**Servo-controlled film fader stage**

**Who needs it**
- Film laboratories that print fades and dissolves on continuous printers. The stage sits in the white light beam and dims it on command.

**What it must do**
- Fade out or in over 16 to 96 frames at 48 frames a second.
- Close or open fully within two frames (42 ms).
- Pass a 33 x 27 mm beam unclipped, losing no more than a quarter of the light.
- Let no measurable light reach the film when shut.
- Last 10 million strokes.
- Survive a servo fault that drives it to the end of its travel.

**What it fits**
- Mount: two M4 screws parallel to the beam, 100 mm apart, on a line 53 mm from the beam's centre. One lies 41 mm to one side, the other 59 mm to the other.
- Printer cable: 25-way D-sub, with a 12-bit position command, position feedback and a stop loop that must cut the drive.
- Supply: +15 V and -15 V, 18 W steady, 3 A peak a rail.
- There is no cabinet space: everything goes in this unit.

**Limits**
- 350 x 190 x 115 mm over everything; 3 kg.
- Handling: 150 N lifting, 150 N sideways at the highest point, 100 N down on the connector end.
- Darkened room, up to 40 °C, with film dust.

**Business**
- 25 a year. A premium product: repeatable fades come before cost.
- We are a small instrument maker with machining, sheet-metal and electronics shops, and suppliers for castings, mouldings, stampings, optics and coatings.

---

**What two frames demand**

The slow fades are easy; the 42 ms stroke sizes the drive. I aim for 35 ms, which leaves time to settle. The beam is 33 mm long, and near shut a small error is a large share of the light that is left. So the moving parts must be light, and nothing between motor and shutter may have play.

**Two short vanes**

One leaf hinged 5.5 mm outside the beam would reach 38.5 mm; a pair meeting in the middle needs 22 mm each. Inertia goes with the cube of reach, so the single leaf has over five times the inertia of one vane. It would also hang 38 mm deep when open. I take two vanes, on shafts 44 mm apart, that swing through 87° and hang beside the beam when open.

The windows are 37 x 31 mm. Each vane reaches 22.7 mm and is 34 mm wide, in 0.3 mm hard stainless strip. A step in the strip puts one tip above the other: shut, they overlap by 1.4 mm with 3.7 mm between them. They close the light without touching, and both vanes are the same piece.

**A motor on each shaft**

A geared motor could be smaller, but tooth play shows at the dark end of a fade. With 0.4 mm still open, the vanes are 16° from shut, and half a degree of play on both changes the gap by 2 x 22.7 x sin 16° x 0.0087 = 0.11 mm, a quarter of the light that is left. Each vane therefore shares its shaft with a limited-angle motor.

- Inertia: steel core 0.37 kg mm² (14.5 g after its slots and bore), winding 0.08, vane 0.32, the rest about 0.12; in all 0.9 kg mm².
- Need: 87° in 35 ms, half accelerating and half braking, takes 4 x 1.52 / 0.035² = 5,000 rad/s², or 0.0045 N m.
- Motor: 2 x 130 turns x 0.54 T x 0.016 m x 0.007 m = 0.016 N m per ampere. That gives 0.008 N m at 0.5 A steady and 0.02 N m at 1.25 A peak. The spare torque is for the servo's first kick. The 0.54 T is an estimate.

Two samarium-cobalt blocks between two nickel-plated steel yokes serve both armatures across 0.3 mm air gaps. Both shoes of a yoke are bored in one holding, so that the gaps come out even.

Each shaft runs in a 4 x 9 x 4 bearing on either side of its armature and a 3 x 7 x 3 one beyond the vane. The first is bonded and locates the shaft; the others slide under wave washers, which take out the play.

**Current without brushes**

Brushes add friction and wear for a shaft that never makes a full turn. Two phosphor bronze strips per shaft, 0.015 x 2 mm, unroll from a 10 mm drum instead. Their bending stress changes by 110,000 x 0.015 / (2 x 5) = 165 MPa, always the same way. That equals about 97 MPa fully reversed, against an endurance limit near 200.

**Position and end stops**

An eccentric flag on each shaft shades a slit in front of a flat photocell, so nothing rubs. A third, unshaded cell holds the brightness of the emitters steady.

If the servo runs away, an arm on the flag meets a rubber pad 2° past shut or 3° past open. I estimate 24 mJ, about three quarters of what the peak torque could put in over the whole swing; a pad takes that in 1.1 mm at 44 N (½ x 44 x 1.1).

**A case that is also the heat sink**

The amplifier has to live here, so the case has a shallow tail, 29 mm deep, for a 200 x 104 mm board, and a 44.5 mm head for the vanes. The output transistors bolt to the outside of the side walls. With 18 W over about 0.12 m² of surface at 10 W/m²K, the case warms by some 15 K, without a fan.

A folded sheet box would be cheaper, but thin sheet has no edge to tap and spreads heat poorly. The walls are 6.35 mm aluminium plate, threaded in their edges, with 2.5 mm covers. At 25 a year casting patterns don't pay, so the case, bracket and valve plates are milled from 6061-T6 and anodised dark, with seats and earth points masked. Thin flat pieces are laser cut. Shafts, cores and strip hubs start on the lathe.

The vane mechanism is one unit, 110 mm long over its end plates. It hangs on four pillars from two blocks outside the walls. Peelable shims take up its length, so that closing the case does not strain the bearings. Glass panes on silicone cushions keep film dust from coming in by the windows.

**Holding it in the printer**

A cross bar carries the printer's two M4 threads and is screwed to a ledge of the bulkhead. Its top is flat over 113 mm, past both threads; with a flat of 81 mm they would come out in sloping ends, up to 4.3 mm below the seat, and the printer's screws would bend the bar. A base plate and an upright gusset tie the bar back to the tail, with screw rows 126 mm apart; the gusset is also what a hand lifts by. A 150 N knock at its top, 51 mm above the base, gives 7.7 N m. Over half its 9.5 mm thickness that would be 1.6 kN on its two M4 base screws alone; two more M4 screws, through the bar into its heel, share it.

**Wiring**

The strips end on solder pins. PTFE-insulated wires run from there, and from the sensors, through split grommets in the bulkhead to keyed plugs. The bulkhead slots are 18 x 9 mm, so the plugs pass through. Neighbouring transistors have 5-way and 3-way plugs, so that their leads can't be swapped.

**Assembly and service**

1. Slide the yokes onto the housing's dowels. Build the rotors and put them in: vane B first, because the screwdriver reaches it from A's side.
2. Slide in the magnets, close with the bearing carrier, then add the sensor stack, hubs and strips.
3. Hang the valve between the walls; add end plate, head floor, board and connector plate.
4. Plug in, calibrate, close the trimmer holes and the lid, and fit the bracket.

Span and zero are trimmed through holes in the bottom cover, which rubber plugs close. The bracket covers some lid screws, so it comes off before the lid does.

**Check against the brief**

- Fades over 16 to 96 frames: to be tested, as is how closely they repeat; all are slower than the full stroke.
- Full stroke in 42 ms: to be tested; estimated at 35 to 39 ms.
- Beam 33 x 27 mm: met, 37 x 31 clear. The nearer open vane stands 0.16 mm outside the window's edge.
- Light loss: met by calculation; four bare glass faces pass 0.96⁴ = 85 %, where 75 % is asked.
- Dark when shut: to be tested.
- 10 million strokes: to be tested, above all the strips and their solder joints on such thin foil.
- Servo fault: to be tested. The tips would meet 9.4° past shut and a runaway rotor should end at 6.9°, but a whipping tip may still brush the other. Toward open no stop keeps them apart: if the upper vane alone is driven open, its tip sinks 22.7 x sin 9.4° = 3.7 mm and strikes the lower one, still shut. The board opens the stop relay when, for 60 ms, a vane is more than 10° from its command or its motor draws more than 0.5 A, and keeps it open until the stop loop is closed afresh. The current must count too, because a vane driven on from shut or open meets its pad after only 2° or 3°. A sound stroke should be over in 39 ms and needs about 0.0045 / 0.016 = 0.28 A; a motor left pushing at 1.25 A would heat its winding by some 5 K a second. But at peak torque a runaway vane crosses its whole swing in about 12 ms, so the tips may touch before the relay acts: before release, a pair of vanes must stand that blow at peak torque.
- Mount and cable: the hole positions (53 mm from the beam's centre, 41 and 59 mm to the sides) and the 25-way connector are met; the 12-bit command, the feedback and the relay in the stop loop are to be tested with the board. The M4 holes come out in the bar's flat top; the printer's mount must straddle the gusset's post, and whether it can is still to be asked of the buyer.
- Supply: to be tested; two motors at 0.5 A and an allowance of 0.2 A for the board make 1.2 A, 18 W at 15 V. That is the whole limit, so the board's draw on both rails must be added up before release. The peak is estimated at 2.7 A.
- Size: met, 317 x 171 x 102 mm over connector, stud and screw heads, within 350 x 190 x 115, with the amplifier built in.
- Mass: estimated at 2.3 kg; to be weighed.
- Handling: to be tested. The weak spot is the 9 mm wide bar: 100 N on the connector end is 21.6 N m there, which over 4.5 mm pulls 2.4 kN on each printer screw. The bar's twist has yet to be worked out where the heel screws' counterbores halve its thickness; if it is too much there, the bar must be thicker.
- 40 °C and film dust: to be tested; the case would reach about 55 °C. Without their plugs, the four trimmer holes would let dust in on the board's side of the bulkhead.
- Cost: not costed.

design.py (build123d, millimetres) builds the pieces and their assembly, and ends with product, the parts list, where each made piece names the folder of its shop programs. Its other words: bodies: what moves as one, the first standing still; joins: how the copies of a body hold; joints: a tree, each at 0 in the pose drawn; stops: copies that meet at the end of a range; springs: their two ends; cables: drawn only; order: each copy with the way it comes from, and how far; show: about six seconds of the product at work; stands: false if it is held, hung or bolted down; mounted: what a wall, door or bench holds; part_of: the larger machine; yearly: how many are made in a year; spec: the ratings, loads, sizes and flows of such a product; drives: what moves each axis; tools: tool points with their payload. Part 1 of 2:

FILE: design.py
"""Servo-controlled fader for a film printer: two direct-drive vanes in a glazed head, with the servo amplifier built in.

x runs from the connector to the window, y across, z along the light beam."""
from math import cos, radians, sin, sqrt, tan

from build123d import *


PITCH = {1.6: 0.35, 2: 0.4, 2.5: 0.45, 3: 0.5, 4: 0.7, 5: 0.8}
CLEAR = {1.6: 1.8, 2: 2.4, 2.5: 2.9, 3: 3.4, 4: 4.5, 5: 5.5}
BLIND = {2: (4.5, 6), 2.5: (6.5, 8), 3: (7.5, 9), 4: (11, 13.5)}  # depth of thread, depth of drill
SUNK_HEAD = 2.24  # ISO 10642: head diameter over thread diameter
CBORE_D, CBORE_H = 6, 3.2  # for an M3 cap screw, whose head has more room in it than its shank in the hole
LEAD_IN = 0.3
DOWEL_D, DOWEL_L, DOWEL_SEAT_H = 3, 32, 10
DOWEL_PRESS_D, DOWEL_SLIP_D, DOWEL_FREE_D = 2.98, 3.02, 3.05  # tight in the vane housing, close in its plates, free in the long yokes

# ---------------------------------------------------------------- Case
LENGTH, WIDTH, HEIGHT = 305, 140, 44.5
TAIL_DEPTH, STEP_X = 29, 220  # the long, shallow section and where the head begins
COVER_T, WALL_T = 2.5, 6.35
COVER_INSET, COVER_R = 0.15, 1  # the covers drop in between the side blocks and behind the transistors
PLAY = 0.3  # where a plate lies between two others
TAIL_Z = HEIGHT - TAIL_DEPTH
ROOF_Z, TAIL_FLOOR_Z, HEAD_FLOOR_Z = HEIGHT - COVER_T, TAIL_Z + COVER_T, COVER_T
TAIL_MID_Z = HEIGHT - TAIL_DEPTH / 2
SIDE_Y, INSIDE_Y, END_X = WIDTH / 2, WIDTH / 2 - WALL_T, LENGTH - WALL_T
SIDES = (-1, 1)  # near and far wall; vane A and vane B
RELIEF_W, RELIEF_L = 3, 2.5  # the nick in the wall's step
SCREW_INSET = WALL_T / 2
RIM_Y, RIM_X = SIDE_Y - SCREW_INSET, LENGTH - SCREW_INSET
TAIL_SCREWS_X = (8.5, 109.5, 210.5)  # the middle one lies under the bracket
HEAD_SCREWS_X = (232, 293)  # the first is underneath only
END_TOP_Y = (-58.3, 0, 58.3)
END_BOTTOM_Y = (-45, 0, 45)
END_SCREW_Z = 22.5
STUD_Y, STUD_Z, STUD_D, STUD_H, STUD_THREAD_L = -61, 10, 5, 6.5, 6
STUD_NECK_D, STUD_NECK_L, STUD_SLOT = 2.3, 1.2, (1, 1)  # neck and driver slot

# Bulkhead between head and electronics, with a ledge under the upright
BULK_T, LEDGE_X, LEDGE_T, LEDGE_W = 6, 204, 6, 118.6
BULK_X, BULK_Y = STEP_X + BULK_T / 2, INSIDE_Y - PLAY / 2
BULK_BOTTOM_Y = (-45, 45)
GROMMET_Y, GROMMET_Z, CABLE_SLOT = 24, 28, (18, 9)  # the valve's plugs pass through the slots
GROMMET, GROMMET_BORE, GROMMET_SLIT = (19, 10), (4.8, 2.4), 0.4
LEDGE_Y = 56.5
LEDGE_SCREWS = [(x, side * LEDGE_Y) for side in SIDES for x in (207.5, 220.3)]
BOND_SCREW = (213.8, -LEDGE_Y)

TOP_SCREWS = ([(x, side * RIM_Y) for side in SIDES for x in (*TAIL_SCREWS_X, HEAD_SCREWS_X[1])]
              + [(RIM_X, y) for y in END_TOP_Y] + LEDGE_SCREWS)
TAIL_SCREWS = [(x, side * RIM_Y) for side in SIDES for x in TAIL_SCREWS_X]
HEAD_SCREWS = ([(x, side * RIM_Y) for side in SIDES for x in HEAD_SCREWS_X]
               + [(RIM_X, y) for y in END_BOTTOM_Y] + [(BULK_X, y) for y in BULK_BOTTOM_Y])

# ---------------------------------------------------------------- Windows
BEAM_X = 268.5
WINDOW = (37, 31, 3)  # length, width, corner radius
WINDOW_SCREWS = [(a * 24.5, b * 15.5) for a in SIDES for b in SIDES]  # about the beam
PANE, PANE_T = (42, 36, 3), 1.75
CUSHION, CUSHION_EYE, CUSHION_T, CUSHION_SET = (42.2, 36.2, 3.2), (38, 32, 3), 1.5, 1.2  # free and squeezed thickness
RETAINER, RETAINER_T, PANE_POCKET = (56, 42, 3), 4, (42.8, 36.8, 3.2)
PANE_POCKET_H = PANE_T + CUSHION_SET

# ---------------------------------------------------------------- Side blocks, which carry the valve on their middle screws
BLOCK, BLOCK_T, BLOCK_X, BLOCK_Z = (49, 43, 2), 12.7, 264, 22.5
BLOCK_ROWS = (-14.25, 14.25)
BLOCK_CORNERS = [(a * 20, v) for a in SIDES for v in BLOCK_ROWS]
BLOCK_MIDDLE = [(0, v) for v in BLOCK_ROWS]
HATCH, HATCH_POCKET_H = (32, 15, 4), 8  # inspection opening in the wall, pocket in the block
PILLAR_L, PILLAR_AF, PILLAR_STUD, PILLAR_SEAT_D, PILLAR_HOLE = 20, 5.5, 5, 6.5, 7
SHIM_BORE, SHIM_D, SHIM_T = 3.2, 6, 0.5  # peeled to suit, so that the valve's length doesn't strain the walls

# ---------------------------------------------------------------- Bracket
BASE_X0, BASE_X1, BASE_T = 73.5, 210.7, 6.35
BASE_TOP_Z = HEIGHT + BASE_T
NOTCH_X, NOTCH_Y = 193.5, -57.5  # clears a cover screw
NOTCH_R = 1.8  # a round inside corner
BRACKET_Y = (-56, 44)
BRACKET_SCREWS = [(89.5, y) for y in BRACKET_Y]
SPARE_HOLES, SPARE_D = [(104.7, y) for y in BRACKET_Y], 5.1
CLINCH_HOLE = 6.4  # M5 self-clinching nut
UPRIGHT_X, UPRIGHT_T, UPRIGHT_Y = 211, 9, 8.25
UPRIGHT_L, UPRIGHT_FLAT, UPRIGHT_H, UPRIGHT_END_H = 123.5, 113, 17.5, 8.5  # the flat takes in both of the printer's holes
UPRIGHT_SCREWS_Y, UPRIGHT_CBORE_H = (-11, 29), 6
UPRIGHT_SCREWS = [(UPRIGHT_X + UPRIGHT_T / 2, y) for y in UPRIGHT_SCREWS_Y]
PRINTER_HOLES_Y = (-41, 59)  # for the printer's mount
GUSSET_X0, GUSSET_T = 146.7, 9.5
GUSSET_TOE_Z, GUSSET_SHOULDER_Z, GUSSET_TOP_Z, GUSSET_HOOK_Z, GUSSET_R = 60, 90.5, 102, 62.8, 2.5
GUSSET_HOLE_X, GUSSET_HOLE_D = 208.5, 4.5  # open, at the foot of the post
GUSSET_HOLE_Z = 83  # its floor
GUSSET_SCREWS = [(161, 0), (183, 0)]
# The gusset's heel goes down through a slot in the base and is screwed to the upright over that whole height,
# so that the case hangs on the upright's screws and the bracket screws, 126 apart
HEEL_X0, HEEL_Z, HEEL_SLOT_X, HEEL_SLOT_W = 195.5, HEIGHT + PLAY, 191, GUSSET_T + PLAY
HEEL_SCREWS_Z, HEEL_CBORE = (49.1, 57.4), (7.5, 4.5)  # the widest counterbores that leave walls of 0.8
HEEL_HOLE = 4.3  # ISO 273 fine, which keeps the heads off those walls

# ---------------------------------------------------------------- Power transistors (JEDEC TO-3) and connector (D-sub, shell size 3)
TO3_X = (161, 201)
TO3_PITCH = 30.15
TO3_SCREWS = [(a * TO3_PITCH / 2, 0) for a in SIDES]
TO3_PINS = [(-1.83, b * 5.46) for b in SIDES]
TO3_FLANGE_T, TO3_PIN_L, TO3_SCREW_L, INSULATOR_T, SOCKET_T = 1.6, 12, 12, 0.1, 3
TO3_BUSH_HOLE, TO3_PIN_HOLE = 5.3, 3.4
SOCKET_LUGS, LUG_L = [(-11, 0), *TO3_PINS], 3.5
DSUB_Y, DSUB_PITCH, DSUB_WALL = -4.5, 47.04, 0.8
DSUB_CUTOUT, DSUB_POCKET, DSUB_HOLE = (41.4, 10.4, 3), (55, 14.5, 2.5), 3.4
JACK_D, JACK_PITCH, JACK_L, JACK_AF, JACK_H, JACK_TAPPED = 2.84, 0.635, 4.8, 4.75, 4.8, 3.8  # 4-40 UNC

# ---------------------------------------------------------------- Servo board
BOARD_X0, BOARD_L, BOARD_W, BOARD_T = 3, 200, 104, 1.6
STANDOFF_D, STANDOFF_L = 4.2, 6
STANDOFFS, BOARD_HOLE = [(x, side * 38) for x in (9, 103, 197) for side in SIDES], 3.5
TRIMMERS, TRIMMER_HOLE = [(x, side * 41) for side in SIDES for x in (116, 127)], 4  # span and zero of each vane, set from below
BOARD_Z = TAIL_Z + STANDOFF_L
BOARD_TOP_Z = BOARD_Z + BOARD_T
DSUB_RISE, DSUB_PADS_X = 6.3, DSUB_WALL + 9.52  # its axis above the board; the middle between its rows of pads
REGULATOR_HOLE, BOARD_LOCK_HOLE = (54, 45), 3.2
DSUB_Z = BOARD_TOP_Z + DSUB_RISE
XH_PITCH, XH_FLOOR, XH_MATED = 2.5, 2, 9.8  # JST XH
# The NPN transistors, on +15 V, have 5-way plugs and the PNP ones, on -15 V, 3-way plugs, so that their leads can't change places.
# The last three ways of each are wired
NPN_WAYS, PNP_WAYS, STAGE_LEADS = 5, 3, 3
STAGE_WAYS = (NPN_WAYS, PNP_WAYS)
STAGE_PLUGS = [(x - 12 - (ways - STAGE_LEADS) * XH_PITCH / 2, side * 45) for side in SIDES for x, ways in zip(TO3_X, STAGE_WAYS)]
MOTOR_PLUG, SENSOR_PLUG = (190, -GROMMET_Y), (190, GROMMET_Y)
PLUG_TOP_Z = BOARD_TOP_Z + XH_MATED

# ---------------------------------------------------------------- Light valve. u runs along x from the beam, v upward from the shafts
SHAFT_Z, SHAFT_U = 31, 22
SHAFTS = [(side * SHAFT_U, 0) for side in SIDES]
TRAVEL, SHUT_OVERRUN, OPEN_OVERRUN = 87, 2, 3  # degrees from open to shut, and on to each stop
VALVE_L, VALVE_TOP, VALVE_BOTTOM, PLATE_BOTTOM, PLATE_R = 59, 10.5, -23.5, -27, 2
BODY_Y0, BODY_Y1, BODY_DECK = -27, 33, 6.5
RIM_T, WIRE_STEP_Y, WIRE_STEP_V = 5.5, 22, 3.2
CHAMBER = (54, 38, 3.5)
DRIVER_SLOT_W, DRIVER_SLOT_V = 5, -3.5  # lets a screwdriver reach the vane screws
SHAFT_HOLE = 4.5
PILLARS = [(BLOCK_X - BEAM_X, BLOCK_Z + v - SHAFT_Z) for v in BLOCK_ROWS]
APERTURE_PLATE, APERTURE_T = (VALVE_L, 54, 2), 0.5
APERTURE_SCREWS = [(a * 22, b * 23.5) for a in SIDES for b in SIDES]  # u, y

# Motor: 130 turns of 0.224 mm wire, 4 ohms, 0.54 T in the gap, 0.016 N m an ampere; the ferritic shaft carries flux too
CORE_D, CORE_L, CORE_HUB_D, CORE_BORE, AIR_GAP = 14, 16, 5.4, 4.03, 0.3
SLOT_W, SLOT_ROOT, END_TURN_L, WINDING_R = 4, 3.2, 2.5, 6.5
SLOT_LINING, VARNISH = 0.1, 0.05  # epoxy lies all round under the winding; varnish fills what is left at the slots' flanks and the core's ends
COIL_W, COIL_EYE_L = SLOT_W - 2 * (SLOT_LINING + VARNISH), CORE_L + 2 * (SLOT_LINING + VARNISH)  # the enamelled wire fills 55% of a coil side
YOKE_L, CARRIER_T = 22, 6
MAGNET, MAGNET_U, GLUE = (10, 15, 6), 6.5, 0.1  # both lie north pole up; the glue lines take up their tolerance
GROOVE_W, GROOVE_H = MAGNET[0] + 2 * GLUE, 0.4  # guides a magnet in between the dowelled yokes, up to the vane housing
YOKE_FACE = MAGNET[2] / 2 + GLUE - GROOVE_H
YOKE_HOLE_V = 6.6
YOKE_SCREWS = [(4.5, b * YOKE_HOLE_V) for b in SIDES]
YOKE_DOWELS = [(a * 11, b * YOKE_HOLE_V) for b in SIDES for a in SIDES]
YOKE_Y0 = BODY_Y0 - YOKE_L
CARRIER_Y0 = YOKE_Y0 - CARRIER_T
MOTOR_Y = BODY_Y0 - YOKE_L / 2
PILLAR_SEAT_H = -CARRIER_Y0 + PILLAR_L + SHIM_T - SIDE_Y
CORE_CLOCK = 90 - TRAVEL / 2  # degrees from the vane to the core's slots, which face the shoes at mid travel

# Bearings: a 684 on each side of the armature and a 683 behind the flag. The first is bonded in the carrier and locates the rotor;
# the outer rings of the others slide, and a wave washer presses each toward it. The slender shaft follows seats that lie 0.07 out of line with 13 N
BEARING_D, BEARING_W, INNER_RING_D = 9, 4, 5.6
END_BEARING_D, END_BEARING_W, END_INNER_RING_D = 7, 3, 4.3
BONDED_SEAT_D, SLIDING_SEAT_D, END_SEAT_D, BEARING_RELIEF_D = 9.02, 9.005, 7.005, 7
WAVE_WASHER, END_WASHER, WASHER_H = (6.8, 8.8), (5.1, 6.7), 0.8  # bore, outside; fitted height, from 1.3 free

# Shaft: k5 under the bearings and the core, 0.02 free elsewhere. Core and middle bearing stop on its collar, the flag on its step
SHAFT_D, SEAT_D, FREE_D, JOURNAL_D, JOURNAL_SEAT_D = 4, 4.005, 3.98, 3, 3.004
COLLAR_D, COLLAR_L = 4.9, 1.5
SHAFT_Y0, JOURNAL_Y, SHAFT_Y1 = -61.5, 45, 50.5
BEARINGS_Y = (YOKE_Y0 - BEARING_W, BODY_Y0 + COLLAR_L)
SLIDING_SEAT_H, END_SEAT_H = COLLAR_L + BEARING_W + WASHER_H, END_BEARING_W + WASHER_H
SHAFT_MARKS = (SHAFT_Y0, BEARINGS_Y[0], BODY_Y0, BEARINGS_Y[1], BEARINGS_Y[1] + BEARING_W, JOURNAL_Y, SHAFT_Y1)
SHAFT_STEPS = list(zip((FREE_D, SEAT_D, COLLAR_D, SEAT_D, FREE_D, JOURNAL_SEAT_D), SHAFT_MARKS, SHAFT_MARKS[1:]))  # diameter, from, to
# Two cross holes through shaft and core, one in each hub: a spring pin in the inner one lines up the outer one, which takes the leads
CROSS_HOLE_D, CROSS_HOLE_OFFSET, CORE_PIN_L = 1.2, 9.3, 5
LEAD_HOLE_Y, CORE_PIN_Y = MOTOR_Y - CROSS_HOLE_OFFSET, MOTOR_Y + CROSS_HOLE_OFFSET
LEAD_BORE_D, LEAD_BORE_L = 2, 15.5
VANE_FLAT, VANE_FLAT_L, FLAG_FLAT, FLAG_FLAT_L = 1.2, 35, 1.5, 4

# Vane, of hard spring strip: stepped, so that the shut tips overlap by 1.4 and stand 3.7 apart.
# They would meet 9.4 degrees past shut; a runaway rotor ends at 6.9, with its pad squeezed
SPRING_T, SPRING_BEND_R, RAMP = 0.3, 1.2, 30
VANE_REACH, VANE_W, VANE_HEEL, VANE_KNEE, VANE_LIFT = 22.7, 34, 2, 7, 2
VANE_SECTION = (-VANE_HEEL, VANE_KNEE, VANE_REACH, -VANE_FLAT - SPRING_T / 2, VANE_LIFT)
VANE_SCREWS_Y = (-12, 0, 12)

# Position sensors and stops
EMITTER_T, STOP_T, SENSOR_T = 6, 8, 8
STOP_Y0 = BODY_Y1 + EMITTER_T
SENSOR_Y0 = STOP_Y0 + STOP_T
SENSOR_Y1 = SENSOR_Y0 + SENSOR_T
FLAG_R, FLAG_THROW, FLAG_T, FLAG_L, FLAG_HUB_D = 7.5, 2.5, 1.5, 6.5, 9
ARM_L, ARM_W, ARM_FILLET = 13, 3, 1.8
FLAG_Y, SET_SCREW_H, SET_SCREW_L = SENSOR_Y0 - 1, 4, 3
SET_SCREW_Y = FLAG_Y - SET_SCREW_H
FLAG_BORE_H, FLAG_LIP_D = FLAG_L - (FLAG_Y - JOURNAL_Y), 3.1  # the lip behind its bore stops on the shaft's step
FLAG_BOSS_D, FLAG_BOSS_H = 4.4, SENSOR_Y0 - FLAG_Y  # the end bearing's inner ring stops on it
EYE_R, EYE_ANGLE = 7.2, 50  # the light path, up and inward from each shaft
EYES = [(side * (SHAFT_U - EYE_R * cos(radians(EYE_ANGLE))), EYE_R * sin(radians(EYE_ANGLE))) for side in SIDES]
# A third light path, which nothing shades, goes through the stop carrier
REFERENCE_EYE, REFERENCE_HOLE = (2.5, EYES[0][1]), 2
LIGHT_PATHS = [*EYES, REFERENCE_EYE]
EMITTER_HOLE, DIODE_FLANGE, DIODE_LEG, DIODE_PITCH = 3.1, 1, 4, 2.54
MASK_W, MASK_T, MASK_HOLE, SLIT = 9.6, 0.3, 7.6, (4.8, 1)  # the flag's edge travels 3.4 along the slit
CELL, CELL_R, CELL_POCKET, CELL_POCKET_H = (5.1, 2.5, 0.4), 7.3, (5.8, 3.4, 1.1), 1
CELL_LEAD_D, CELL_LEAD_L, CELL_PITCH, SENSOR_HOLE = 0.5, 12, 1.5, 2.5
CELLS = [*((side * (SHAFT_U - CELL_R * cos(radians(EYE_ANGLE))), CELL_R * sin(radians(EYE_ANGLE))) for side in SIDES), REFERENCE_EYE]
SLIT_TURNS = [90 + side * (90 - EYE_ANGLE) for side in SIDES]
CELL_TURNS = [*SLIT_TURNS, 90]  # the reference cell stands upright, wholly behind the stop carrier
PAD_W, PAD_L, PAD_T, PAD_R = 4, 7, 4, 11.3  # 70 Shore A: a pad gives 1.1 to take the 24 mJ of a runaway rotor, with 44 N
STOP_FILLET = 2
STOP_R, SWEEP_R = PAD_R + PAD_W / 2, PAD_R + PAD_W + STOP_FILLET
SHUT_STOP_V = ARM_L * sin(radians(SHUT_OVERRUN)) + ARM_W / 2
OPEN_LEAN = radians(90 - TRAVEL - OPEN_OVERRUN)
OPEN_STOP_U = SHAFT_U - PAD_R * tan(OPEN_LEAN) + ARM_W / 2 / cos(OPEN_LEAN)
SHUT_STOPS = [(side * (SHAFT_U - STOP_R), SHUT_STOP_V) for side in SIDES]
OPEN_STOPS = [(side * OPEN_STOP_U, -STOP_R) for side in SIDES]
SENSOR_SCREWS, SENSOR_DOWELS = [(0, -0.5), (0, -13.5)], [(0, -7), (0, -20)]

# Current strips and their terminals
HUB_D, HUB_L, HUB_GAP = 10, BEARINGS_Y[0] - SHAFT_Y0, 0.5  # the strips lie on its drum, which turns clear of the bearing carrier
HUB_NECK_D, HUB_NOSE = 6, 0.4  # the neck reaches into the carrier, and its chamfered nose stops on the first bearing's inner ring
HUB_DRUM_L = CARRIER_Y0 - HUB_GAP - SHAFT_Y0
STRIP_T, STRIP_W, STRIP_TAB, STRIP_DROP, STRIP_TAIL, STRIPS_Y = 0.015, 2, 0.5, 13, 6, (-57, -60.2)
STRIP_UNROLLS, STRIP_BONDED = 90, 90  # degrees of the hub: the first part lifts off as the vane shuts, the second is bonded and takes the coil's lead
PIN_D, PIN_HOLE, PIN_L, PIN_U, PIN_TOP, PIN_COLLAR = 1.3, 1.4, 16, 11, 4, (2.2, 0.5)
STRIP_LOOP_R = (SHAFT_U + HUB_D / 2 - PIN_U - PIN_D / 2 - STRIP_T) / 2
TERMINAL, TERMINAL_T, TERMINAL_V, TERMINAL_CBORE = (27, 7.5, 1), 8, -1.75, (4.2, 2.2)
TERMINAL_SCREWS = [(side * 6.5, TERMINAL_V) for side in SIDES]

# Turns that point a piece's own z up, down, to the viewer and so on
UP, DOWN, NEAR, FAR, RIGHT, LEFT = (0, 0, 0), (180, 0, 0), (90, 0, 0), (-90, 0, 0), (90, 90, 0), (90, -90, 0)
ON, UNDER = (Align.CENTER, Align.CENTER, Align.MIN), (Align.CENTER, Align.CENTER, Align.MAX)


# ================================================================ Features
def level(points, z, way=UP, about=(0, 0)):
    """Places for a hole pattern on a face at height z."""
    return [Location((about[0] + x, about[1] + y, z), way) for x, y in points]


def drill(places, d, depth=None, lead_in=0):
    with Locations(*places):
        if depth:
            Cylinder(d / 2, depth, align=UNDER, mode=Mode.SUBTRACT)
        else:
            Hole(d / 2)
        if lead_in:
            Cone(d / 2, d / 2 + lead_in, lead_in, align=UNDER, mode=Mode.SUBTRACT)


def tap_blind(places, m):
    thread, hole = BLIND[m]
    drill(places, m - PITCH[m], hole)
    drill(places, m, thread)


def countersink(places, m):
    with Locations(*places):
        CounterSinkHole(CLEAR[m] / 2, SUNK_HEAD * m / 2, counter_sink_angle=90)


def counterbore(places, m, d=CBORE_D, depth=CBORE_H, hole=None):
    drill(places, hole or CLEAR[m])
    drill(places, d, depth)


def between(x0, y0, x1, y1, radius=0):
    """A rectangle from corner to corner, in the sketch that is open."""
    with Locations(((x0 + x1) / 2, (y0 + y1) / 2)):
        if radius:
            RectangleRounded(x1 - x0, y1 - y0, radius)
        else:
            Rectangle(x1 - x0, y1 - y0)


def corners(sketch, *points):
    return [sketch.vertices().sort_by_distance((*point, 0))[0] for point in points]


def d_shape(length, height, radius):
    """The outline of a D-sub shell: its ends lean 10 degrees."""
    with BuildSketch() as shape:
        Trapezoid(length + 2 * radius * (1 / tan(radians(40)) - 1), height, 80, rotation=180)
        fillet(shape.vertices(), radius)
    return shape.sketch


def diamond(middle_r, end_r):
    """The outline of a TO-3 flange."""
    half = TO3_PITCH / 2
    c = (middle_r - end_r) / half
    s = sqrt(1 - c * c)
    with BuildSketch() as shape:
        with BuildLine():
            for k in SIDES:
                ThreePointArc((-middle_r * c, k * middle_r * s), (0, k * middle_r), (middle_r * c, k * middle_r * s))
                ThreePointArc((k * (half + end_r * c), end_r * s), (k * (half + end_r), 0), (k * (half + end_r * c), -end_r * s))
                for j in SIDES:
                    Line((k * middle_r * c, j * middle_r * s), (k * (half + end_r * c), j * end_r * s))
        make_face()
    return shape.sketch


def joggle(start, knee, end, low, high):
    """The section of a spring strip whose middle runs at height low up to knee, then up a ramp to height high."""
    bends = (knee, low), (knee + (high - low) / tan(radians(RAMP)), high)
    half, mitre = SPRING_T / 2, SPRING_T / 2 * tan(radians(RAMP / 2))
    under = [(x + mitre, z - half) for x, z in bends]
    over = [(x - mitre, z + half) for x, z in reversed(bends)]
    with BuildSketch(Plane.XZ) as section:
        Polygon((start, low - half), *under, (end, high - half), (end, high + half), *over, (start, low + half), align=None)
        fillet(corners(section, over[1], under[1]), SPRING_BEND_R)
        fillet(corners(section, over[0], under[0]), SPRING_BEND_R + SPRING_T)
    return section.sketch


# ================================================================ Case
def cover_outline(x0, x1):
    between(x0, COVER_INSET - SIDE_Y, x1, SIDE_Y - COVER_INSET, COVER_R)


def make_top_cover():
    with BuildPart() as cover:
        with BuildSketch():
            cover_outline(0, LENGTH)
            with Locations((BEAM_X, 0)):
                RectangleRounded(*WINDOW, mode=Mode.SUBTRACT)
        extrude(amount=COVER_T)
        countersink(level(TOP_SCREWS, COVER_T), 2.5)
        countersink(level(WINDOW_SCREWS, COVER_T, about=(BEAM_X, 0)), 2.5)
        drill(level([BOND_SCREW, *UPRIGHT_SCREWS], COVER_T), CLEAR[3])
        drill(level(BRACKET_SCREWS, COVER_T), CLINCH_HOLE)
    return cover.part


def make_bottom_cover():
    with BuildPart() as cover:
        with BuildSketch():
            cover_outline(0, STEP_X - PLAY)
        extrude(amount=COVER_T)
        countersink(level(TAIL_SCREWS, COVER_T), 2.5)
        drill(level(STANDOFFS, COVER_T), STANDOFF_D)
        drill(level(TRIMMERS, COVER_T), TRIMMER_HOLE)
    return cover.part


def make_head_cover():
    with BuildPart() as cover:
        with BuildSketch():
            cover_outline(STEP_X, LENGTH)
            with Locations((BEAM_X, 0)):
                RectangleRounded(*WINDOW, mode=Mode.SUBTRACT)
        extrude(amount=COVER_T)
        countersink(level(HEAD_SCREWS, COVER_T), 2.5)
        countersink(level(WINDOW_SCREWS, COVER_T, about=(BEAM_X, 0)), 2.5)
    return cover.part


def make_side_wall():
    """Lies flat: its x is the case's x, its y the height. Every opening goes through, so it serves on either side."""
    block = (BLOCK_X, BLOCK_Z)
    with BuildPart() as wall:
        with BuildSketch():
            between(COVER_T, TAIL_FLOOR_Z, END_X, ROOF_Z)
            between(STEP_X, HEAD_FLOOR_Z, END_X, ROOF_Z)
            with Locations((STEP_X, TAIL_FLOOR_Z - RELIEF_W / 2)):
                SlotOverall(2 * RELIEF_L, RELIEF_W, mode=Mode.SUBTRACT)
            with Locations(block):
                RectangleRounded(*HATCH, mode=Mode.SUBTRACT)
        extrude(amount=WALL_T)
        drill(level(BLOCK_CORNERS, WALL_T, about=block), 2.5)
        drill(level(BLOCK_MIDDLE, WALL_T, about=block), PILLAR_HOLE)
        for x in TO3_X:
            drill(level(TO3_SCREWS, WALL_T, about=(x, TAIL_MID_Z)), TO3_BUSH_HOLE)
            drill(level(TO3_PINS, WALL_T, about=(x, TAIL_MID_Z)), TO3_PIN_HOLE)
        tap_blind(level([(x, ROOF_Z) for x in (*TAIL_SCREWS_X, HEAD_SCREWS_X[1])], WALL_T / 2, FAR), 2.5)
        tap_blind(level([(x, TAIL_FLOOR_Z) for x in TAIL_SCREWS_X], WALL_T / 2, NEAR), 2.5)
        tap_blind(level([(x, HEAD_FLOOR_Z) for x in HEAD_SCREWS_X], WALL_T / 2, NEAR), 2.5)
        tap_blind(level([(COVER_T, TAIL_MID_Z)], WALL_T / 2, LEFT), 2.5)
        tap_blind(level([(END_X, END_SCREW_Z)], WALL_T / 2, RIGHT), 3)
    return wall.part


def make_end_plate():
    """Lies flat: its x is the case's y, its y the height."""
    with BuildPart() as plate:
        with BuildSketch():
            between(-SIDE_Y, HEAD_FLOOR_Z, SIDE_Y, ROOF_Z)
        extrude(amount=WALL_T)
        drill(level([(side * RIM_Y, END_SCREW_Z) for side in SIDES], WALL_T), CLEAR[3])
        drill(level([(STUD_Y, STUD_Z)], WALL_T), 3)
        tap_blind(level([(y, ROOF_Z) for y in END_TOP_Y], RIM_X - END_X, FAR), 2.5)
        tap_blind(level([(y, HEAD_FLOOR_Z) for y in END_BOTTOM_Y], RIM_X - END_X, NEAR), 2.5)
    return plate.part


def make_connector_plate():
    """Lies flat, inside up: its x is the case's y, its y the height."""
    with BuildPart() as plate:
        with BuildSketch():
            between(-SIDE_Y, TAIL_FLOOR_Z, SIDE_Y, ROOF_Z)
            with Locations((DSUB_Y, DSUB_Z)):
                add(d_shape(*DSUB_CUTOUT), mode=Mode.SUBTRACT)
        extrude(amount=COVER_T)
        with BuildSketch(Plane.XY.offset(DSUB_WALL)):  # sinks the flange, so that the cable's socket mates fully
            with Locations((DSUB_Y, DSUB_Z)):
                RectangleRounded(*DSUB_POCKET)
        extrude(amount=COVER_T, mode=Mode.SUBTRACT)
        drill(level([(DSUB_Y + side * DSUB_PITCH / 2, DSUB_Z) for side in SIDES], COVER_T), DSUB_HOLE)
        countersink(level([(side * RIM_Y, TAIL_MID_Z) for side in SIDES], 0, DOWN), 2.5)
    return plate.part


def make_bulkhead():
    """Lies on the face toward the valve, ledge up: its x is the case's -y, its y the height."""
    face_x = STEP_X + BULK_T

    def on_ledge(points):
        return [Location((-y, ROOF_Z, face_x - x), FAR) for x, y in points]

    with BuildPart() as bulkhead:
        with BuildSketch():
            between(-BULK_Y, HEAD_FLOOR_Z, BULK_Y, ROOF_Z)
            with Locations(*[(side * GROMMET_Y, GROMMET_Z) for side in SIDES]):
                SlotOverall(*CABLE_SLOT, mode=Mode.SUBTRACT)
        extrude(amount=BULK_T)
        with BuildSketch():
            between(-LEDGE_W / 2, ROOF_Z - LEDGE_T, LEDGE_W / 2, ROOF_Z)
        extrude(amount=face_x - LEDGE_X)
        tap_blind(on_ledge(LEDGE_SCREWS), 2.5)
        drill(on_ledge([BOND_SCREW, *UPRIGHT_SCREWS]), 3, LEDGE_T)
        tap_blind(level([(y, HEAD_FLOOR_Z) for y in BULK_BOTTOM_Y], BULK_T / 2, NEAR), 2.5)
    return bulkhead.part


def make_grommet():
    """Slit to go round the wires, which it grips when it is pushed into the bulkhead's slot."""
    with BuildPart() as grommet:
        with BuildSketch():
            SlotOverall(*GROMMET)
            SlotOverall(*GROMMET_BORE, mode=Mode.SUBTRACT)
            Rectangle(GROMMET_SLIT, GROMMET[1], align=(Align.CENTER, Align.MAX), mode=Mode.SUBTRACT)
        extrude(amount=BULK_T)
    return grommet.part


def make_side_block():
    with BuildPart() as block:
        with BuildSketch():
            RectangleRounded(*BLOCK)
        extrude(amount=BLOCK_T)
        with BuildSketch():
            RectangleRounded(*HATCH)
        extrude(amount=HATCH_POCKET_H, mode=Mode.SUBTRACT)
        drill(level(BLOCK_CORNERS, BLOCK_T), CLEAR[2.5])
        drill(level(BLOCK_MIDDLE, BLOCK_T), CLEAR[3])
        drill(level(BLOCK_MIDDLE, 0, DOWN), PILLAR_SEAT_D, PILLAR_SEAT_H, LEAD_IN)
    return block.part


def make_earth_stud():
    with BuildPart() as stud:
        Cylinder(STUD_D / 2, STUD_H, align=ON)
        Cylinder(STUD_NECK_D / 2, STUD_NECK_L, align=UNDER)
        with Locations((0, 0, -STUD_NECK_L)):
            Cylinder(3 / 2, STUD_THREAD_L - STUD_NECK_L, align=UNDER)  # M3
        rims = stud.edges().filter_by(GeomType.CIRCLE).sort_by(Axis.Z)
        chamfer([rims[0], rims[-1]], LEAD_IN)
        with Locations((0, 0, STUD_H)):
            Box(STUD_D, *STUD_SLOT, align=UNDER, mode=Mode.SUBTRACT)
    return stud.part


def make_pane_retainer():
    with BuildPart() as retainer:
        with BuildSketch():
            RectangleRounded(*RETAINER)
            RectangleRounded(*WINDOW, mode=Mode.SUBTRACT)
        extrude(amount=-RETAINER_T)
        with BuildSketch():
            RectangleRounded(*PANE_POCKET)
        extrude(amount=-PANE_POCKET_H, mode=Mode.SUBTRACT)
        chamfer(retainer.faces().sort_by(Axis.Z)[-1].inner_wires()[0].edges(), LEAD_IN)
        drill(level(WINDOW_SCREWS, 0), 2.5)
    return retainer.part


def make_cushion():
    with BuildPart() as cushion:
        with BuildSketch():
            RectangleRounded(*CUSHION)
            RectangleRounded(*CUSHION_EYE, mode=Mode.SUBTRACT)
        extrude(amount=CUSHION_T)
    return cushion.part


# ================================================================ Bracket
def make_bracket_base():
    with BuildPart() as base:
        with BuildSketch() as outline:
            Polygon((BASE_X0, -SIDE_Y), (NOTCH_X, -SIDE_Y), (NOTCH_X, NOTCH_Y), (BASE_X1, NOTCH_Y),
                    (BASE_X1, SIDE_Y), (BASE_X0, SIDE_Y), align=None)
            with Locations((HEEL_SLOT_X, 0)):
                Rectangle(BASE_X1 - HEEL_SLOT_X, HEEL_SLOT_W, align=(Align.MIN, Align.CENTER), mode=Mode.SUBTRACT)
            fillet(corners(outline, (NOTCH_X, NOTCH_Y), *((HEEL_SLOT_X, side * HEEL_SLOT_W / 2) for side in SIDES)), NOTCH_R)
        extrude(amount=BASE_T)
        drill(level(BRACKET_SCREWS, BASE_T), CLEAR[5])
        drill(level(SPARE_HOLES, BASE_T), SPARE_D)
        countersink(level(GUSSET_SCREWS, 0, DOWN), 4)
    return base.part


def make_gusset():
    """Lies flat: its x is the case's x, its y the height. Its heel bears on the upright, and its post reaches over it."""
    post_x = UPRIGHT_X + UPRIGHT_T
    instep, shoulder = (HEEL_X0, BASE_TOP_Z), (UPRIGHT_X, GUSSET_SHOULDER_Z)
    with BuildPart() as gusset:
        with BuildSketch() as outline:
            Polygon((GUSSET_X0, BASE_TOP_Z), instep, (HEEL_X0, HEEL_Z), (UPRIGHT_X, HEEL_Z), (UPRIGHT_X, GUSSET_HOOK_Z), (post_x, GUSSET_HOOK_Z),
                    (post_x, GUSSET_TOP_Z), (UPRIGHT_X, GUSSET_TOP_Z), shoulder, (GUSSET_X0, GUSSET_TOE_Z), align=None)
            fillet(corners(outline, instep, shoulder), GUSSET_R)
        extrude(amount=GUSSET_T)
        tap_blind(level([(x, BASE_TOP_Z) for x, _ in GUSSET_SCREWS], GUSSET_T / 2, NEAR), 4)
        tap_blind(level([(UPRIGHT_X, z) for z in HEEL_SCREWS_Z], GUSSET_T / 2, RIGHT), 4)
        drill(level([(GUSSET_HOLE_X, GUSSET_TOP_Z)], GUSSET_T / 2, FAR), GUSSET_HOLE_D, GUSSET_TOP_Z - GUSSET_HOLE_Z)
    return gusset.part


def make_upright():
    """Stands as on the cover, with x = 0 in the middle of its thickness."""
    with BuildPart() as upright:
        with BuildSketch(Plane.YZ):
            with Locations((UPRIGHT_Y, 0)):
                Polygon((-UPRIGHT_L / 2, 0), (UPRIGHT_L / 2, 0), (UPRIGHT_L / 2, UPRIGHT_END_H), (UPRIGHT_FLAT / 2, UPRIGHT_H),
                        (-UPRIGHT_FLAT / 2, UPRIGHT_H), (-UPRIGHT_L / 2, UPRIGHT_END_H), align=None)
        extrude(amount=UPRIGHT_T / 2, both=True)
        counterbore(level([(0, y) for y in UPRIGHT_SCREWS_Y], UPRIGHT_H), 3, depth=UPRIGHT_CBORE_H)
        drill(level([(0, y) for y in PRINTER_HOLES_Y], UPRIGHT_H), 4)
        counterbore([Location((UPRIGHT_T / 2, 0, z - HEIGHT), RIGHT) for z in HEEL_SCREWS_Z], 4, *HEEL_CBORE, hole=HEEL_HOLE)
    return upright.part


# ================================================================ Light valve
# Its plates lie flat: their x is u, their y is v, and their z points to the motor's end.
def make_vane_housing():
    """Stands as in the case, with its origin on the beam at the height of the shafts."""
    def on_face(points, y, way):
        return [Location((u, y, v), way) for u, v in points]

    with BuildPart() as body:
        with BuildSketch(Plane.YZ):
            Polygon((BODY_Y0, VALVE_BOTTOM), (BODY_Y1, VALVE_BOTTOM), (BODY_Y1, WIRE_STEP_V), (WIRE_STEP_Y, WIRE_STEP_V),
                    (WIRE_STEP_Y, BODY_DECK), (BODY_Y0 + RIM_T, BODY_DECK), (BODY_Y0 + RIM_T, VALVE_TOP), (BODY_Y0, VALVE_TOP), align=None)
        extrude(amount=VALVE_L / 2, both=True)
        with BuildSketch():
            RectangleRounded(*CHAMBER)
        extrude(amount=-VALVE_BOTTOM, both=True, mode=Mode.SUBTRACT)
        with Locations(*[(-SHAFT_U, y, DRIVER_SLOT_V) for y in VANE_SCREWS_Y]):
            Box(VALVE_L - 2 * SHAFT_U, DRIVER_SLOT_W, BODY_DECK - DRIVER_SLOT_V, align=ON, mode=Mode.SUBTRACT)
        seats = on_face(SHAFTS, BODY_Y0, NEAR)
        drill(seats, SHAFT_HOLE)
        drill(seats, SLIDING_SEAT_D, SLIDING_SEAT_H, LEAD_IN)
        near_wall = -BODY_Y0 - CHAMBER[1] / 2
        drill(on_face(YOKE_SCREWS, BODY_Y0, NEAR), 3, near_wall)
        drill(on_face(YOKE_DOWELS, BODY_Y0, NEAR), DOWEL_PRESS_D, near_wall, LEAD_IN)
        tap_blind(on_face(SENSOR_SCREWS, BODY_Y1, FAR), 3)
        drill(on_face(SENSOR_DOWELS, BODY_Y1, FAR), DOWEL_PRESS_D, DOWEL_SEAT_H, LEAD_IN)
        tap_blind(level(APERTURE_SCREWS, VALVE_BOTTOM, DOWN), 2)
    return body.part


def make_bearing_carrier():
    with BuildPart() as carrier:
        with BuildSketch():
            between(-VALVE_L / 2, PLATE_BOTTOM, VALVE_L / 2, VALVE_TOP, PLATE_R)
        extrude(amount=CARRIER_T)
        drill(level(SHAFTS, 0, DOWN), BEARING_RELIEF_D)
        drill(level(SHAFTS, 0, DOWN), BONDED_SEAT_D, BEARING_W, LEAD_IN)
        drill(level(YOKE_DOWELS, 0, DOWN), DOWEL_SLIP_D, lead_in=LEAD_IN)
        counterbore(level(YOKE_SCREWS, CARRIER_T), 3)
        drill(level(PILLARS, CARRIER_T), 3)
        drill(level(TERMINAL_SCREWS, CARRIER_T), 2)
    return carrier.part


def make_pole_yoke():
    """One pole of the magnetic circuit, with a shoe over each armature."""
    with BuildPart() as yoke:
        with BuildSketch():
            between(-VALVE_L / 2, YOKE_FACE, VALVE_L / 2, VALVE_TOP)
            with Locations(*SHAFTS):
                Circle(CORE_D / 2 + AIR_GAP, mode=Mode.SUBTRACT)
            with Locations(*[(side * MAGNET_U, YOKE_FACE) for side in SIDES]):
                Rectangle(GROOVE_W, 2 * GROOVE_H, mode=Mode.SUBTRACT)
        extrude(amount=YOKE_L)
        drill(level(YOKE_SCREWS[1:], YOKE_L), CLEAR[3])
        for z, way in ((YOKE_L, UP), (0, DOWN)):
            drill(level(YOKE_DOWELS[2:], z, way), DOWEL_FREE_D, lead_in=LEAD_IN)
    return yoke.part


def make_emitter_plate():
    with BuildPart() as plate:
        with BuildSketch():
            between(-VALVE_L / 2, VALVE_BOTTOM, VALVE_L / 2, VALVE_TOP, PLATE_R)
        extrude(amount=EMITTER_T)
        drill(level(SHAFTS, EMITTER_T), SHAFT_HOLE, lead_in=LEAD_IN)
        drill(level(LIGHT_PATHS, EMITTER_T), EMITTER_HOLE, lead_in=LEAD_IN)
        drill(level(SENSOR_SCREWS, EMITTER_T), CLEAR[3])
        drill(level(SENSOR_DOWELS, EMITTER_T), DOWEL_SLIP_D, lead_in=LEAD_IN)
    return plate.part


def make_stop_carrier():
    """An anchor between the flags: the shut stops sit under its crossbar, the open stops inside its ears."""
    stem, ear, bar = SHAFT_U - SWEEP_R, OPEN_STOP_U + PAD_T, SHUT_STOP_V + PAD_T
    with BuildPart() as carrier:
        with BuildSketch() as outline:
            Polygon((0, VALVE_BOTTOM), (VALVE_L / 2, VALVE_BOTTOM), (VALVE_L / 2, -PAD_R), (ear, -PAD_R), (ear, -SWEEP_R), (stem, -SWEEP_R),
                    (stem, bar), (SHAFT_U - PAD_R, bar), (SHAFT_U - PAD_R, VALVE_TOP), (0, VALVE_TOP), align=None)
            fillet(corners(outline, (ear, -SWEEP_R), (stem, -SWEEP_R), (stem, bar)), STOP_FILLET)
            mirror(about=Plane.YZ)
        extrude(amount=STOP_T)
        drill(level([REFERENCE_EYE], STOP_T), REFERENCE_HOLE)
        drill(level(SENSOR_SCREWS, STOP_T), CLEAR[3])
        drill(level(SENSOR_DOWELS, STOP_T), DOWEL_SLIP_D, lead_in=LEAD_IN)
    return carrier.part


def cell_pockets():
    with BuildSketch(Plane.XY.offset(SENSOR_T)) as shape:
        for place, turn in zip(CELLS, CELL_TURNS):
            with Locations(place):
                RectangleRounded(*CELL_POCKET, rotation=turn)
    return shape.sketch


def make_sensor_plate():
    with BuildPart() as plate:
        with BuildSketch():
            between(-VALVE_L / 2, PLATE_BOTTOM, VALVE_L / 2, VALVE_TOP, PLATE_R)
        extrude(amount=SENSOR_T)
        drill(level(SHAFTS, SENSOR_T), SHAFT_HOLE)
        drill(level(SHAFTS, SENSOR_T), END_SEAT_D, END_SEAT_H, LEAD_IN)
        extrude(cell_pockets(), -CELL_POCKET_H, mode=Mode.SUBTRACT)
        drill(level(CELLS, 0, DOWN), SENSOR_HOLE, lead_in=LEAD_IN)
        drill(level(SENSOR_DOWELS, SENSOR_T), DOWEL_SLIP_D, lead_in=LEAD_IN)
        counterbore(level(SENSOR_SCREWS, 0, DOWN), 3)
        drill(level(PILLARS, 0, DOWN), 3)
    return plate.part


def make_shaft():
    """Its z is the case's y. The vane's flat faces its +y, the set screw's flat its -x."""
    with BuildPart() as shaft:
        for d, start, end in SHAFT_STEPS:
            with Locations((0, 0, start)):
                Cylinder(d / 2, end - start, align=ON)
        rims = shaft.edges().filter_by(GeomType.CIRCLE).sort_by(Axis.Z)
        chamfer([rims[0], rims[-1]], LEAD_IN)
        drill([Location((0, 0, SHAFT_Y0), DOWN)], LEAD_BORE_D, LEAD_BORE_L)
        drill([Location((0, 0, y), FAR) for y in (LEAD_HOLE_Y, CORE_PIN_Y)], CROSS_HOLE_D)
        with Locations((0, VANE_FLAT + SHAFT_D / 2, 0)):
            Box(SHAFT_D, SHAFT_D, VANE_FLAT_L, mode=Mode.SUBTRACT)
        with Locations((-FLAG_FLAT - SHAFT_D / 2, 0, SET_SCREW_Y)):
            Box(SHAFT_D, SHAFT_D, FLAG_FLAT_L, mode=Mode.SUBTRACT)
        drill([Location((0, VANE_FLAT, y), FAR) for y in VANE_SCREWS_Y], 1.6)
    return shaft.part


def make_armature_core():
    """The slots, lined with epoxy, lie along its x. Both ends are alike: it goes on one shaft end for end, which mirrors the slots' angle."""
    with BuildPart() as core:
        Cylinder(CORE_D / 2, CORE_L)
        Cylinder(CORE_HUB_D / 2, YOKE_L)
        drill([Location((0, 0, YOKE_L / 2)), Location((0, 0, -YOKE_L / 2), DOWN)], CORE_BORE, lead_in=LEAD_IN)
        with PolarLocations(SLOT_ROOT + CORE_D / 2, 2):
            Box(CORE_D, SLOT_W, CORE_L, mode=Mode.SUBTRACT)
        drill([Rot(Z=-CORE_CLOCK) * Location((0, 0, side * CROSS_HOLE_OFFSET), FAR) for side in SIDES], CROSS_HOLE_D)
    return core.part


def make_vane():
    """About its shaft: x toward the tip, y along the shaft."""
    with BuildPart() as vane:
        extrude(joggle(*VANE_SECTION), VANE_W / 2, both=True)
        drill(level([(0, y) for y in VANE_SCREWS_Y], 0), CLEAR[1.6])
    return vane.part

def make_flag():
    """An eccentric disc that shades the photocell's slit in step with the angle, and the stop arm, on one hub."""
    with BuildPart() as flag:
        for throw, radius, height in ((FLAG_THROW, FLAG_R, FLAG_T), (0, FLAG_HUB_D / 2, FLAG_L)):
            root = throw + sqrt(radius ** 2 - (ARM_W / 2) ** 2)
            with BuildSketch() as outline:
                with Locations((throw, 0)):
                    Circle(radius)
                SlotCenterPoint((ARM_L / 2, 0), (ARM_L, 0), ARM_W)
                fillet(corners(outline, (root, ARM_W / 2), (root, -ARM_W / 2)), ARM_FILLET)
            extrude(amount=height)
        Cylinder(FLAG_BOSS_D / 2, FLAG_BOSS_H, align=UNDER)
        drill([Location((0, 0, FLAG_L))], FLAG_LIP_D)
        drill([Location((0, 0, FLAG_L))], SHAFT_D, FLAG_BORE_H, LEAD_IN)
        drill([Location((-FLAG_HUB_D / 2, 0, SET_SCREW_H), LEFT)], 2.5, FLAG_HUB_D / 2)
    return flag.part


def make_mask():
    with BuildPart() as mask:
        with BuildSketch():
            SlotCenterPoint((EYE_R / 2, 0), (EYE_R, 0), MASK_W)
            Circle(MASK_HOLE / 2, mode=Mode.SUBTRACT)
            with Locations((EYE_R, 0)):
                SlotOverall(*SLIT, mode=Mode.SUBTRACT)
        extrude(amount=MASK_T)
    return mask.part


def make_stop_pad():
    with BuildPart() as pad:
        Box(PAD_W, PAD_L, PAD_T, align=ON)
    return pad.part


def make_aperture_plate():
    with BuildPart() as plate:
        with BuildSketch():
            RectangleRounded(*APERTURE_PLATE)
            RectangleRounded(*WINDOW, mode=Mode.SUBTRACT)
        extrude(amount=APERTURE_T)
        drill(level(APERTURE_SCREWS, APERTURE_T), CLEAR[2])
    return plate.part


def make_strip_hub():
    with BuildPart() as hub:
        Cylinder(HUB_D / 2, HUB_DRUM_L, align=ON)
        Cylinder(HUB_NECK_D / 2, HUB_L, align=ON)
        chamfer(hub.edges().sort_by(Axis.Z)[-1], HUB_NOSE)
        drill([Location((0, 0, HUB_L))], SHAFT_D, lead_in=LEAD_IN)
    return hub.part


def make_current_strip():
    """About its shaft: half a turn on the hub, down, and round a loop up to its pin."""
    hub_r, loop = HUB_D / 2, (HUB_D / 2 - STRIP_LOOP_R, -STRIP_DROP)
    with BuildPart() as strip:
        with BuildSketch():
            with BuildLine():
                for t in (0, STRIP_T):
                    wrap = CenterArc((0, 0), hub_r + t, 0, STRIP_UNROLLS + STRIP_BONDED)
                    tab = Line(wrap @ 1, wrap @ 1 + (wrap % 1) * STRIP_TAB)
                    Line((hub_r + t, 0), (hub_r + t, -STRIP_DROP))
                    turn = CenterArc(loop, STRIP_LOOP_R + t, 180, 180)
                    tail = Line(turn @ 0, turn @ 0 + (0, STRIP_TAIL))
                Line(tab @ 1, tab @ 1 - (wrap @ 1).normalized() * STRIP_T)
                Line(tail @ 1, tail @ 1 + (STRIP_T, 0))
            make_face()
        extrude(amount=STRIP_W / 2, both=True)
    return strip.part


def make_terminal_block():
    with BuildPart() as block:
        with BuildSketch():
            with Locations((0, TERMINAL_V)):
                RectangleRounded(*TERMINAL)
        extrude(amount=TERMINAL_T)
        counterbore(level(TERMINAL_SCREWS, TERMINAL_T), 2, *TERMINAL_CBORE)
        drill([Location((side * PIN_U, 0, CARRIER_Y0 - y), FAR) for side in SIDES for y in STRIPS_Y], PIN_HOLE)
    return block.part


def make_servo_board():
    with BuildPart() as board:
        with BuildSketch():
            between(BOARD_X0, -BOARD_W / 2, BOARD_X0 + BOARD_L, BOARD_W / 2)
        extrude(amount=BOARD_T)
        drill(level([*STANDOFFS, REGULATOR_HOLE], BOARD_T), BOARD_HOLE)
        drill(level([(DSUB_PADS_X, DSUB_Y + side * DSUB_PITCH / 2) for side in SIDES], BOARD_T), BOARD_LOCK_HOLE)
    return board.part


# ================================================================ Bought parts
def shank(d, length):
    """A plain thread below z = 0, with its point."""
    point = 0.12 * d
    Cylinder(d / 2, length - point, align=UNDER)
    with Locations((0, 0, -length)):
        Cone(d / 2 - point, d / 2, point, align=ON)


def hexagon(across_flats, z=0):
    with BuildSketch(Plane.XY.offset(z)) as shape:
        RegularPolygon(across_flats / 2, 6, major_radius=False)
    return shape.sketch


def make_cap_screw(m, length):  # ISO 4762
    head, key = {2: (3.8, 1.5), 2.5: (4.5, 2), 3: (5.5, 2.5), 4: (7, 3), 5: (8.5, 4)}[m]
    with BuildPart() as screw:
        Cylinder(head / 2, m, align=ON)
        chamfer(screw.edges().sort_by(Axis.Z)[-1], 0.09 * m)
        shank(m, length)
        extrude(hexagon(key, m), -0.55 * m, mode=Mode.SUBTRACT)
    return screw.part


def make_sunk_screw(m, length):  # ISO 10642
    with BuildPart() as screw:
        Cone(m / 2, SUNK_HEAD * m / 2, (SUNK_HEAD - 1) * m / 2, align=UNDER)
        shank(m, length)
        extrude(hexagon({2.5: 1.5, 4: 2.5}[m]), -0.44 * m, mode=Mode.SUBTRACT)
    return screw.part


def make_pan_screw(m, length, slotted=False):  # ISO 7045; slotted: ISO 1580
    head, height = {1.6: (3.2, 1.3), 2: (4, 1.6), 3: (5.6, 1.8 if slotted else 2.4)}[m]
    with BuildPart() as screw:
        Cylinder(head / 2, height, align=ON)
        fillet(screw.edges().sort_by(Axis.Z)[-1], 0.55 * height)
        shank(m, length)
        with Locations((0, 0, height)):
            for angle in (45,) if slotted else (0, 90):
                Box(head if slotted else head / 2, 0.25 * m, height / 2, rotation=(0, 0, angle), align=UNDER, mode=Mode.SUBTRACT)
    return screw.part


def make_button_screw():  # ISO 7380 M3x8
    with BuildPart() as screw:
        with BuildSketch(Plane.XZ):
            with BuildLine():
                Polyline((1.3, 1.65), (0, 1.65), (0, 0), (2.85, 0), (2.85, 0.3))
                RadiusArc((1.3, 1.65), (2.85, 0.3), 2.8)
            make_face()
        revolve(axis=Axis.Z)
        shank(3, 8)
        extrude(hexagon(2, 1.65), -1.05, mode=Mode.SUBTRACT)
    return screw.part


def make_set_screw():  # ISO 4026
    with BuildPart() as screw:
        shank(2.5, SET_SCREW_L)
        extrude(hexagon(1.3), -1.2, mode=Mode.SUBTRACT)
    return screw.part


def make_dowel():  # ISO 2338
    with BuildPart() as dowel:
        Cylinder(DOWEL_D / 2, DOWEL_L, align=ON)
        chamfer(dowel.edges().filter_by(GeomType.CIRCLE), LEAD_IN)
    return dowel.part


def make_solder_pin():
    with BuildPart() as pin:
        Cylinder(PIN_D / 2, PIN_L, align=ON)
        chamfer(pin.edges().filter_by(GeomType.CIRCLE), LEAD_IN)
        with Locations((0, 0, PIN_TOP - TERMINAL_V - TERMINAL[1] / 2)):
            Cylinder(PIN_COLLAR[0] / 2, PIN_COLLAR[1], align=UNDER)
    return pin.part


def make_ring(bore, outside, width):
    with BuildPart() as ring:
        Cylinder(outside / 2, width, align=ON)
        Hole(bore / 2)
    return ring.part


def make_outer_ring(inner_ring_d, outside, width):
    """A ball bearing's outer ring, with its balls and sunk shields as one body."""
    with BuildPart() as ring:
        Cylinder(outside / 2, width, align=ON)
        Hole(inner_ring_d / 2 + 0.05)
        drill([Location((0, 0, width)), Location((0, 0, 0), DOWN)], (inner_ring_d + outside) / 2, 0.3)
    return ring.part


def make_clinch_nut():
    with BuildPart() as nut:
        Cylinder(8.7 / 2, 2, align=ON)
        Cylinder(CLINCH_HOLE / 2, 0.9, align=UNDER)
        Hole(5 / 2)
    return nut.part


def make_trimmer_plug():
    """Keeps dust out of a trimmer's hole, and pulls out for the screwdriver."""
    with BuildPart() as plug:
        Cylinder(6 / 2, 1, align=ON)
        Cylinder(TRIMMER_HOLE / 2 + 0.1, COVER_T, align=UNDER)
    return plug.part


def make_spacer(across_flats, length, d, stud, tapped):
    """A hexagon spacer with a stud at one end and a thread in the other."""
    with BuildPart() as spacer:
        extrude(hexagon(across_flats), length)
        shank(d, stud)
        drill([Location((0, 0, length))], d, tapped)
    return spacer.part


def make_core_pin():  # ISO 8750
    with BuildPart() as pin:
        Cylinder(CROSS_HOLE_D / 2, CORE_PIN_L)
        chamfer(pin.edges().filter_by(GeomType.CIRCLE), 0.15)
    return pin.part


def make_magnet():
    with BuildPart() as magnet:
        Box(*MAGNET)
    return magnet.part


def make_winding():
    """Two coil sides, wound down onto the lining of the core's slots; the end turns part round its hubs."""
    with BuildPart() as winding:
        Cylinder(WINDING_R, CORE_L + 2 * END_TURN_L)
        Hole(CORE_HUB_D / 2 + 0.3)
        with BuildSketch():
            Rectangle(2 * (SLOT_ROOT + SLOT_LINING), CORE_D)
            with Locations(*[(0, side * (CORE_D + COIL_W) / 2) for side in SIDES]):
                Rectangle(CORE_D, CORE_D)
        extrude(amount=COIL_EYE_L / 2, both=True, mode=Mode.SUBTRACT)
    return winding.part


def make_diode(d, height):
    """An infrared emitter in a round case."""
    with BuildPart() as diode:
        Cylinder(d / 2, height, align=ON)
        fillet(diode.edges().sort_by(Axis.Z)[-1], d / 2 - 0.1)
        Cylinder(d / 2 + 0.4, DIODE_FLANGE, align=ON)
        with GridLocations(DIODE_PITCH, 0, 2, 1):
            Box(0.5, 0.5, DIODE_LEG, align=UNDER)
    return diode.part


def make_photodiode():
    """A planar silicon cell, face up."""
    with BuildPart() as cell:
        Box(*CELL, align=ON)
        with GridLocations(0, CELL_PITCH, 1, 2):
            Cylinder(CELL_LEAD_D / 2, CELL_LEAD_L, align=UNDER)
    return cell.part


def make_pane():
    with BuildPart() as pane:
        with BuildSketch():
            RectangleRounded(*PANE)
        extrude(amount=PANE_T)
    return pane.part


def make_transistor():
    with BuildPart() as transistor:
        Cylinder(19 / 2, 9.3, align=ON)
        fillet(transistor.edges().sort_by(Axis.Z)[-1], 1.2)
        Cylinder(21 / 2, TO3_FLANGE_T + 0.5, align=ON)
        extrude(diamond(12.5, 3.9), TO3_FLANGE_T)
        drill(level(TO3_SCREWS, 0), 3.9)
        with Locations(*TO3_PINS):
            Cylinder(0.5, TO3_PIN_L, align=UNDER)
    return transistor.part


def make_insulator():
    with BuildPart() as insulator:
        with BuildSketch():
            add(diamond(14, 6))
            with Locations(((TO3_X[1] - TO3_X[0]) / 2, 0)):  # the end that meets its neighbour is snipped off
                Rectangle(TO3_PITCH, TO3_PITCH, align=(Align.MIN, Align.CENTER), mode=Mode.SUBTRACT)
            with Locations(*TO3_SCREWS):
                Circle(3.9 / 2, mode=Mode.SUBTRACT)
            with Locations(*[(0, y) for _, y in TO3_PINS]):
                SlotOverall(5.4, 1.6, mode=Mode.SUBTRACT)  # slots for its round pin holes, so that one shape lies either way round
        extrude(amount=INSULATOR_T)
    return insulator.part


def make_socket():
    """Its bushes centre the transistor's screws in the wall and hold their nuts. Behind stand two contacts and the collector's lug."""
    with BuildPart() as socket:
        extrude(diamond(8.5, 3.4), -SOCKET_T)
        with Locations(*TO3_SCREWS):
            Cylinder(5 / 2, 5, align=ON)
        with Locations(*SOCKET_LUGS):
            Cylinder(1, SOCKET_T + LUG_L, align=UNDER)
        drill(level(TO3_SCREWS, 0), 3)
        drill(level(TO3_PINS, 0), 1, SOCKET_T + LUG_L - 0.5)
    return socket.part


def make_dsub():
    """A right-angle 25-pin plug; the face of its flange is z = 0."""
    with BuildPart() as plug:
        with BuildSketch():
            RectangleRounded(53, 2 * DSUB_RISE, 1)
        extrude(amount=-4)
        with BuildSketch():
            between(-20, -DSUB_RISE, 20, 4.5)
            between(-26, -DSUB_RISE, 26, 2.5 - DSUB_RISE)
        extrude(amount=-13)
        with Locations(*level([(side * DSUB_PITCH / 2, -DSUB_RISE) for side in SIDES], DSUB_WALL - DSUB_PADS_X, NEAR)):
            Cylinder(3 / 2, 3, align=ON)  # board locks
        extrude(d_shape(39.9, 9.3, 2.9), 6.2)
        extrude(d_shape(39, 8.4, 2.5), 6.2, mode=Mode.SUBTRACT)
        for count, y in ((13, 1.42), (12, -1.42)):
            with Locations((0, y)), GridLocations(2.77, 0, count, 1):
                Cylinder(0.5, 5.2, align=ON)
        drill(level([(side * DSUB_PITCH / 2, 0) for side in SIDES], 0), JACK_D)
    return plug.part


def xh_outline(ways, grip=0):
    """The section of an XH plug, with the two ribs that key it."""
    span = (ways - 1) * XH_PITCH
    with BuildSketch(Plane.XY.offset(XH_FLOOR)) as shape:
        between(-span / 2 - 1.6 - grip, -2.6 - grip, span / 2 + 1.6 + grip, 1.5 + grip)
        with Locations((0, 1.85)), GridLocations(span, 0, 2, 1):
            Rectangle(1, 1)
    return shape.sketch


def make_header(ways):
    half = (ways - 1) * XH_PITCH / 2 + 2.45
    with BuildPart() as header:
        with BuildSketch():
            between(-half, -3.4, half, 2.35)
        extrude(amount=7)
        extrude(xh_outline(ways), XH_MATED, mode=Mode.SUBTRACT)
    return header.part


def make_plug(ways):
    with BuildPart() as plug:
        extrude(xh_outline(ways, grip=0.025), XH_MATED - XH_FLOOR)
    return plug.part


# ================================================================ Places
def in_valve(points, y, way=NEAR):
    return [Location((BEAM_X + u, y, SHAFT_Z + v), way) for u, v in points]
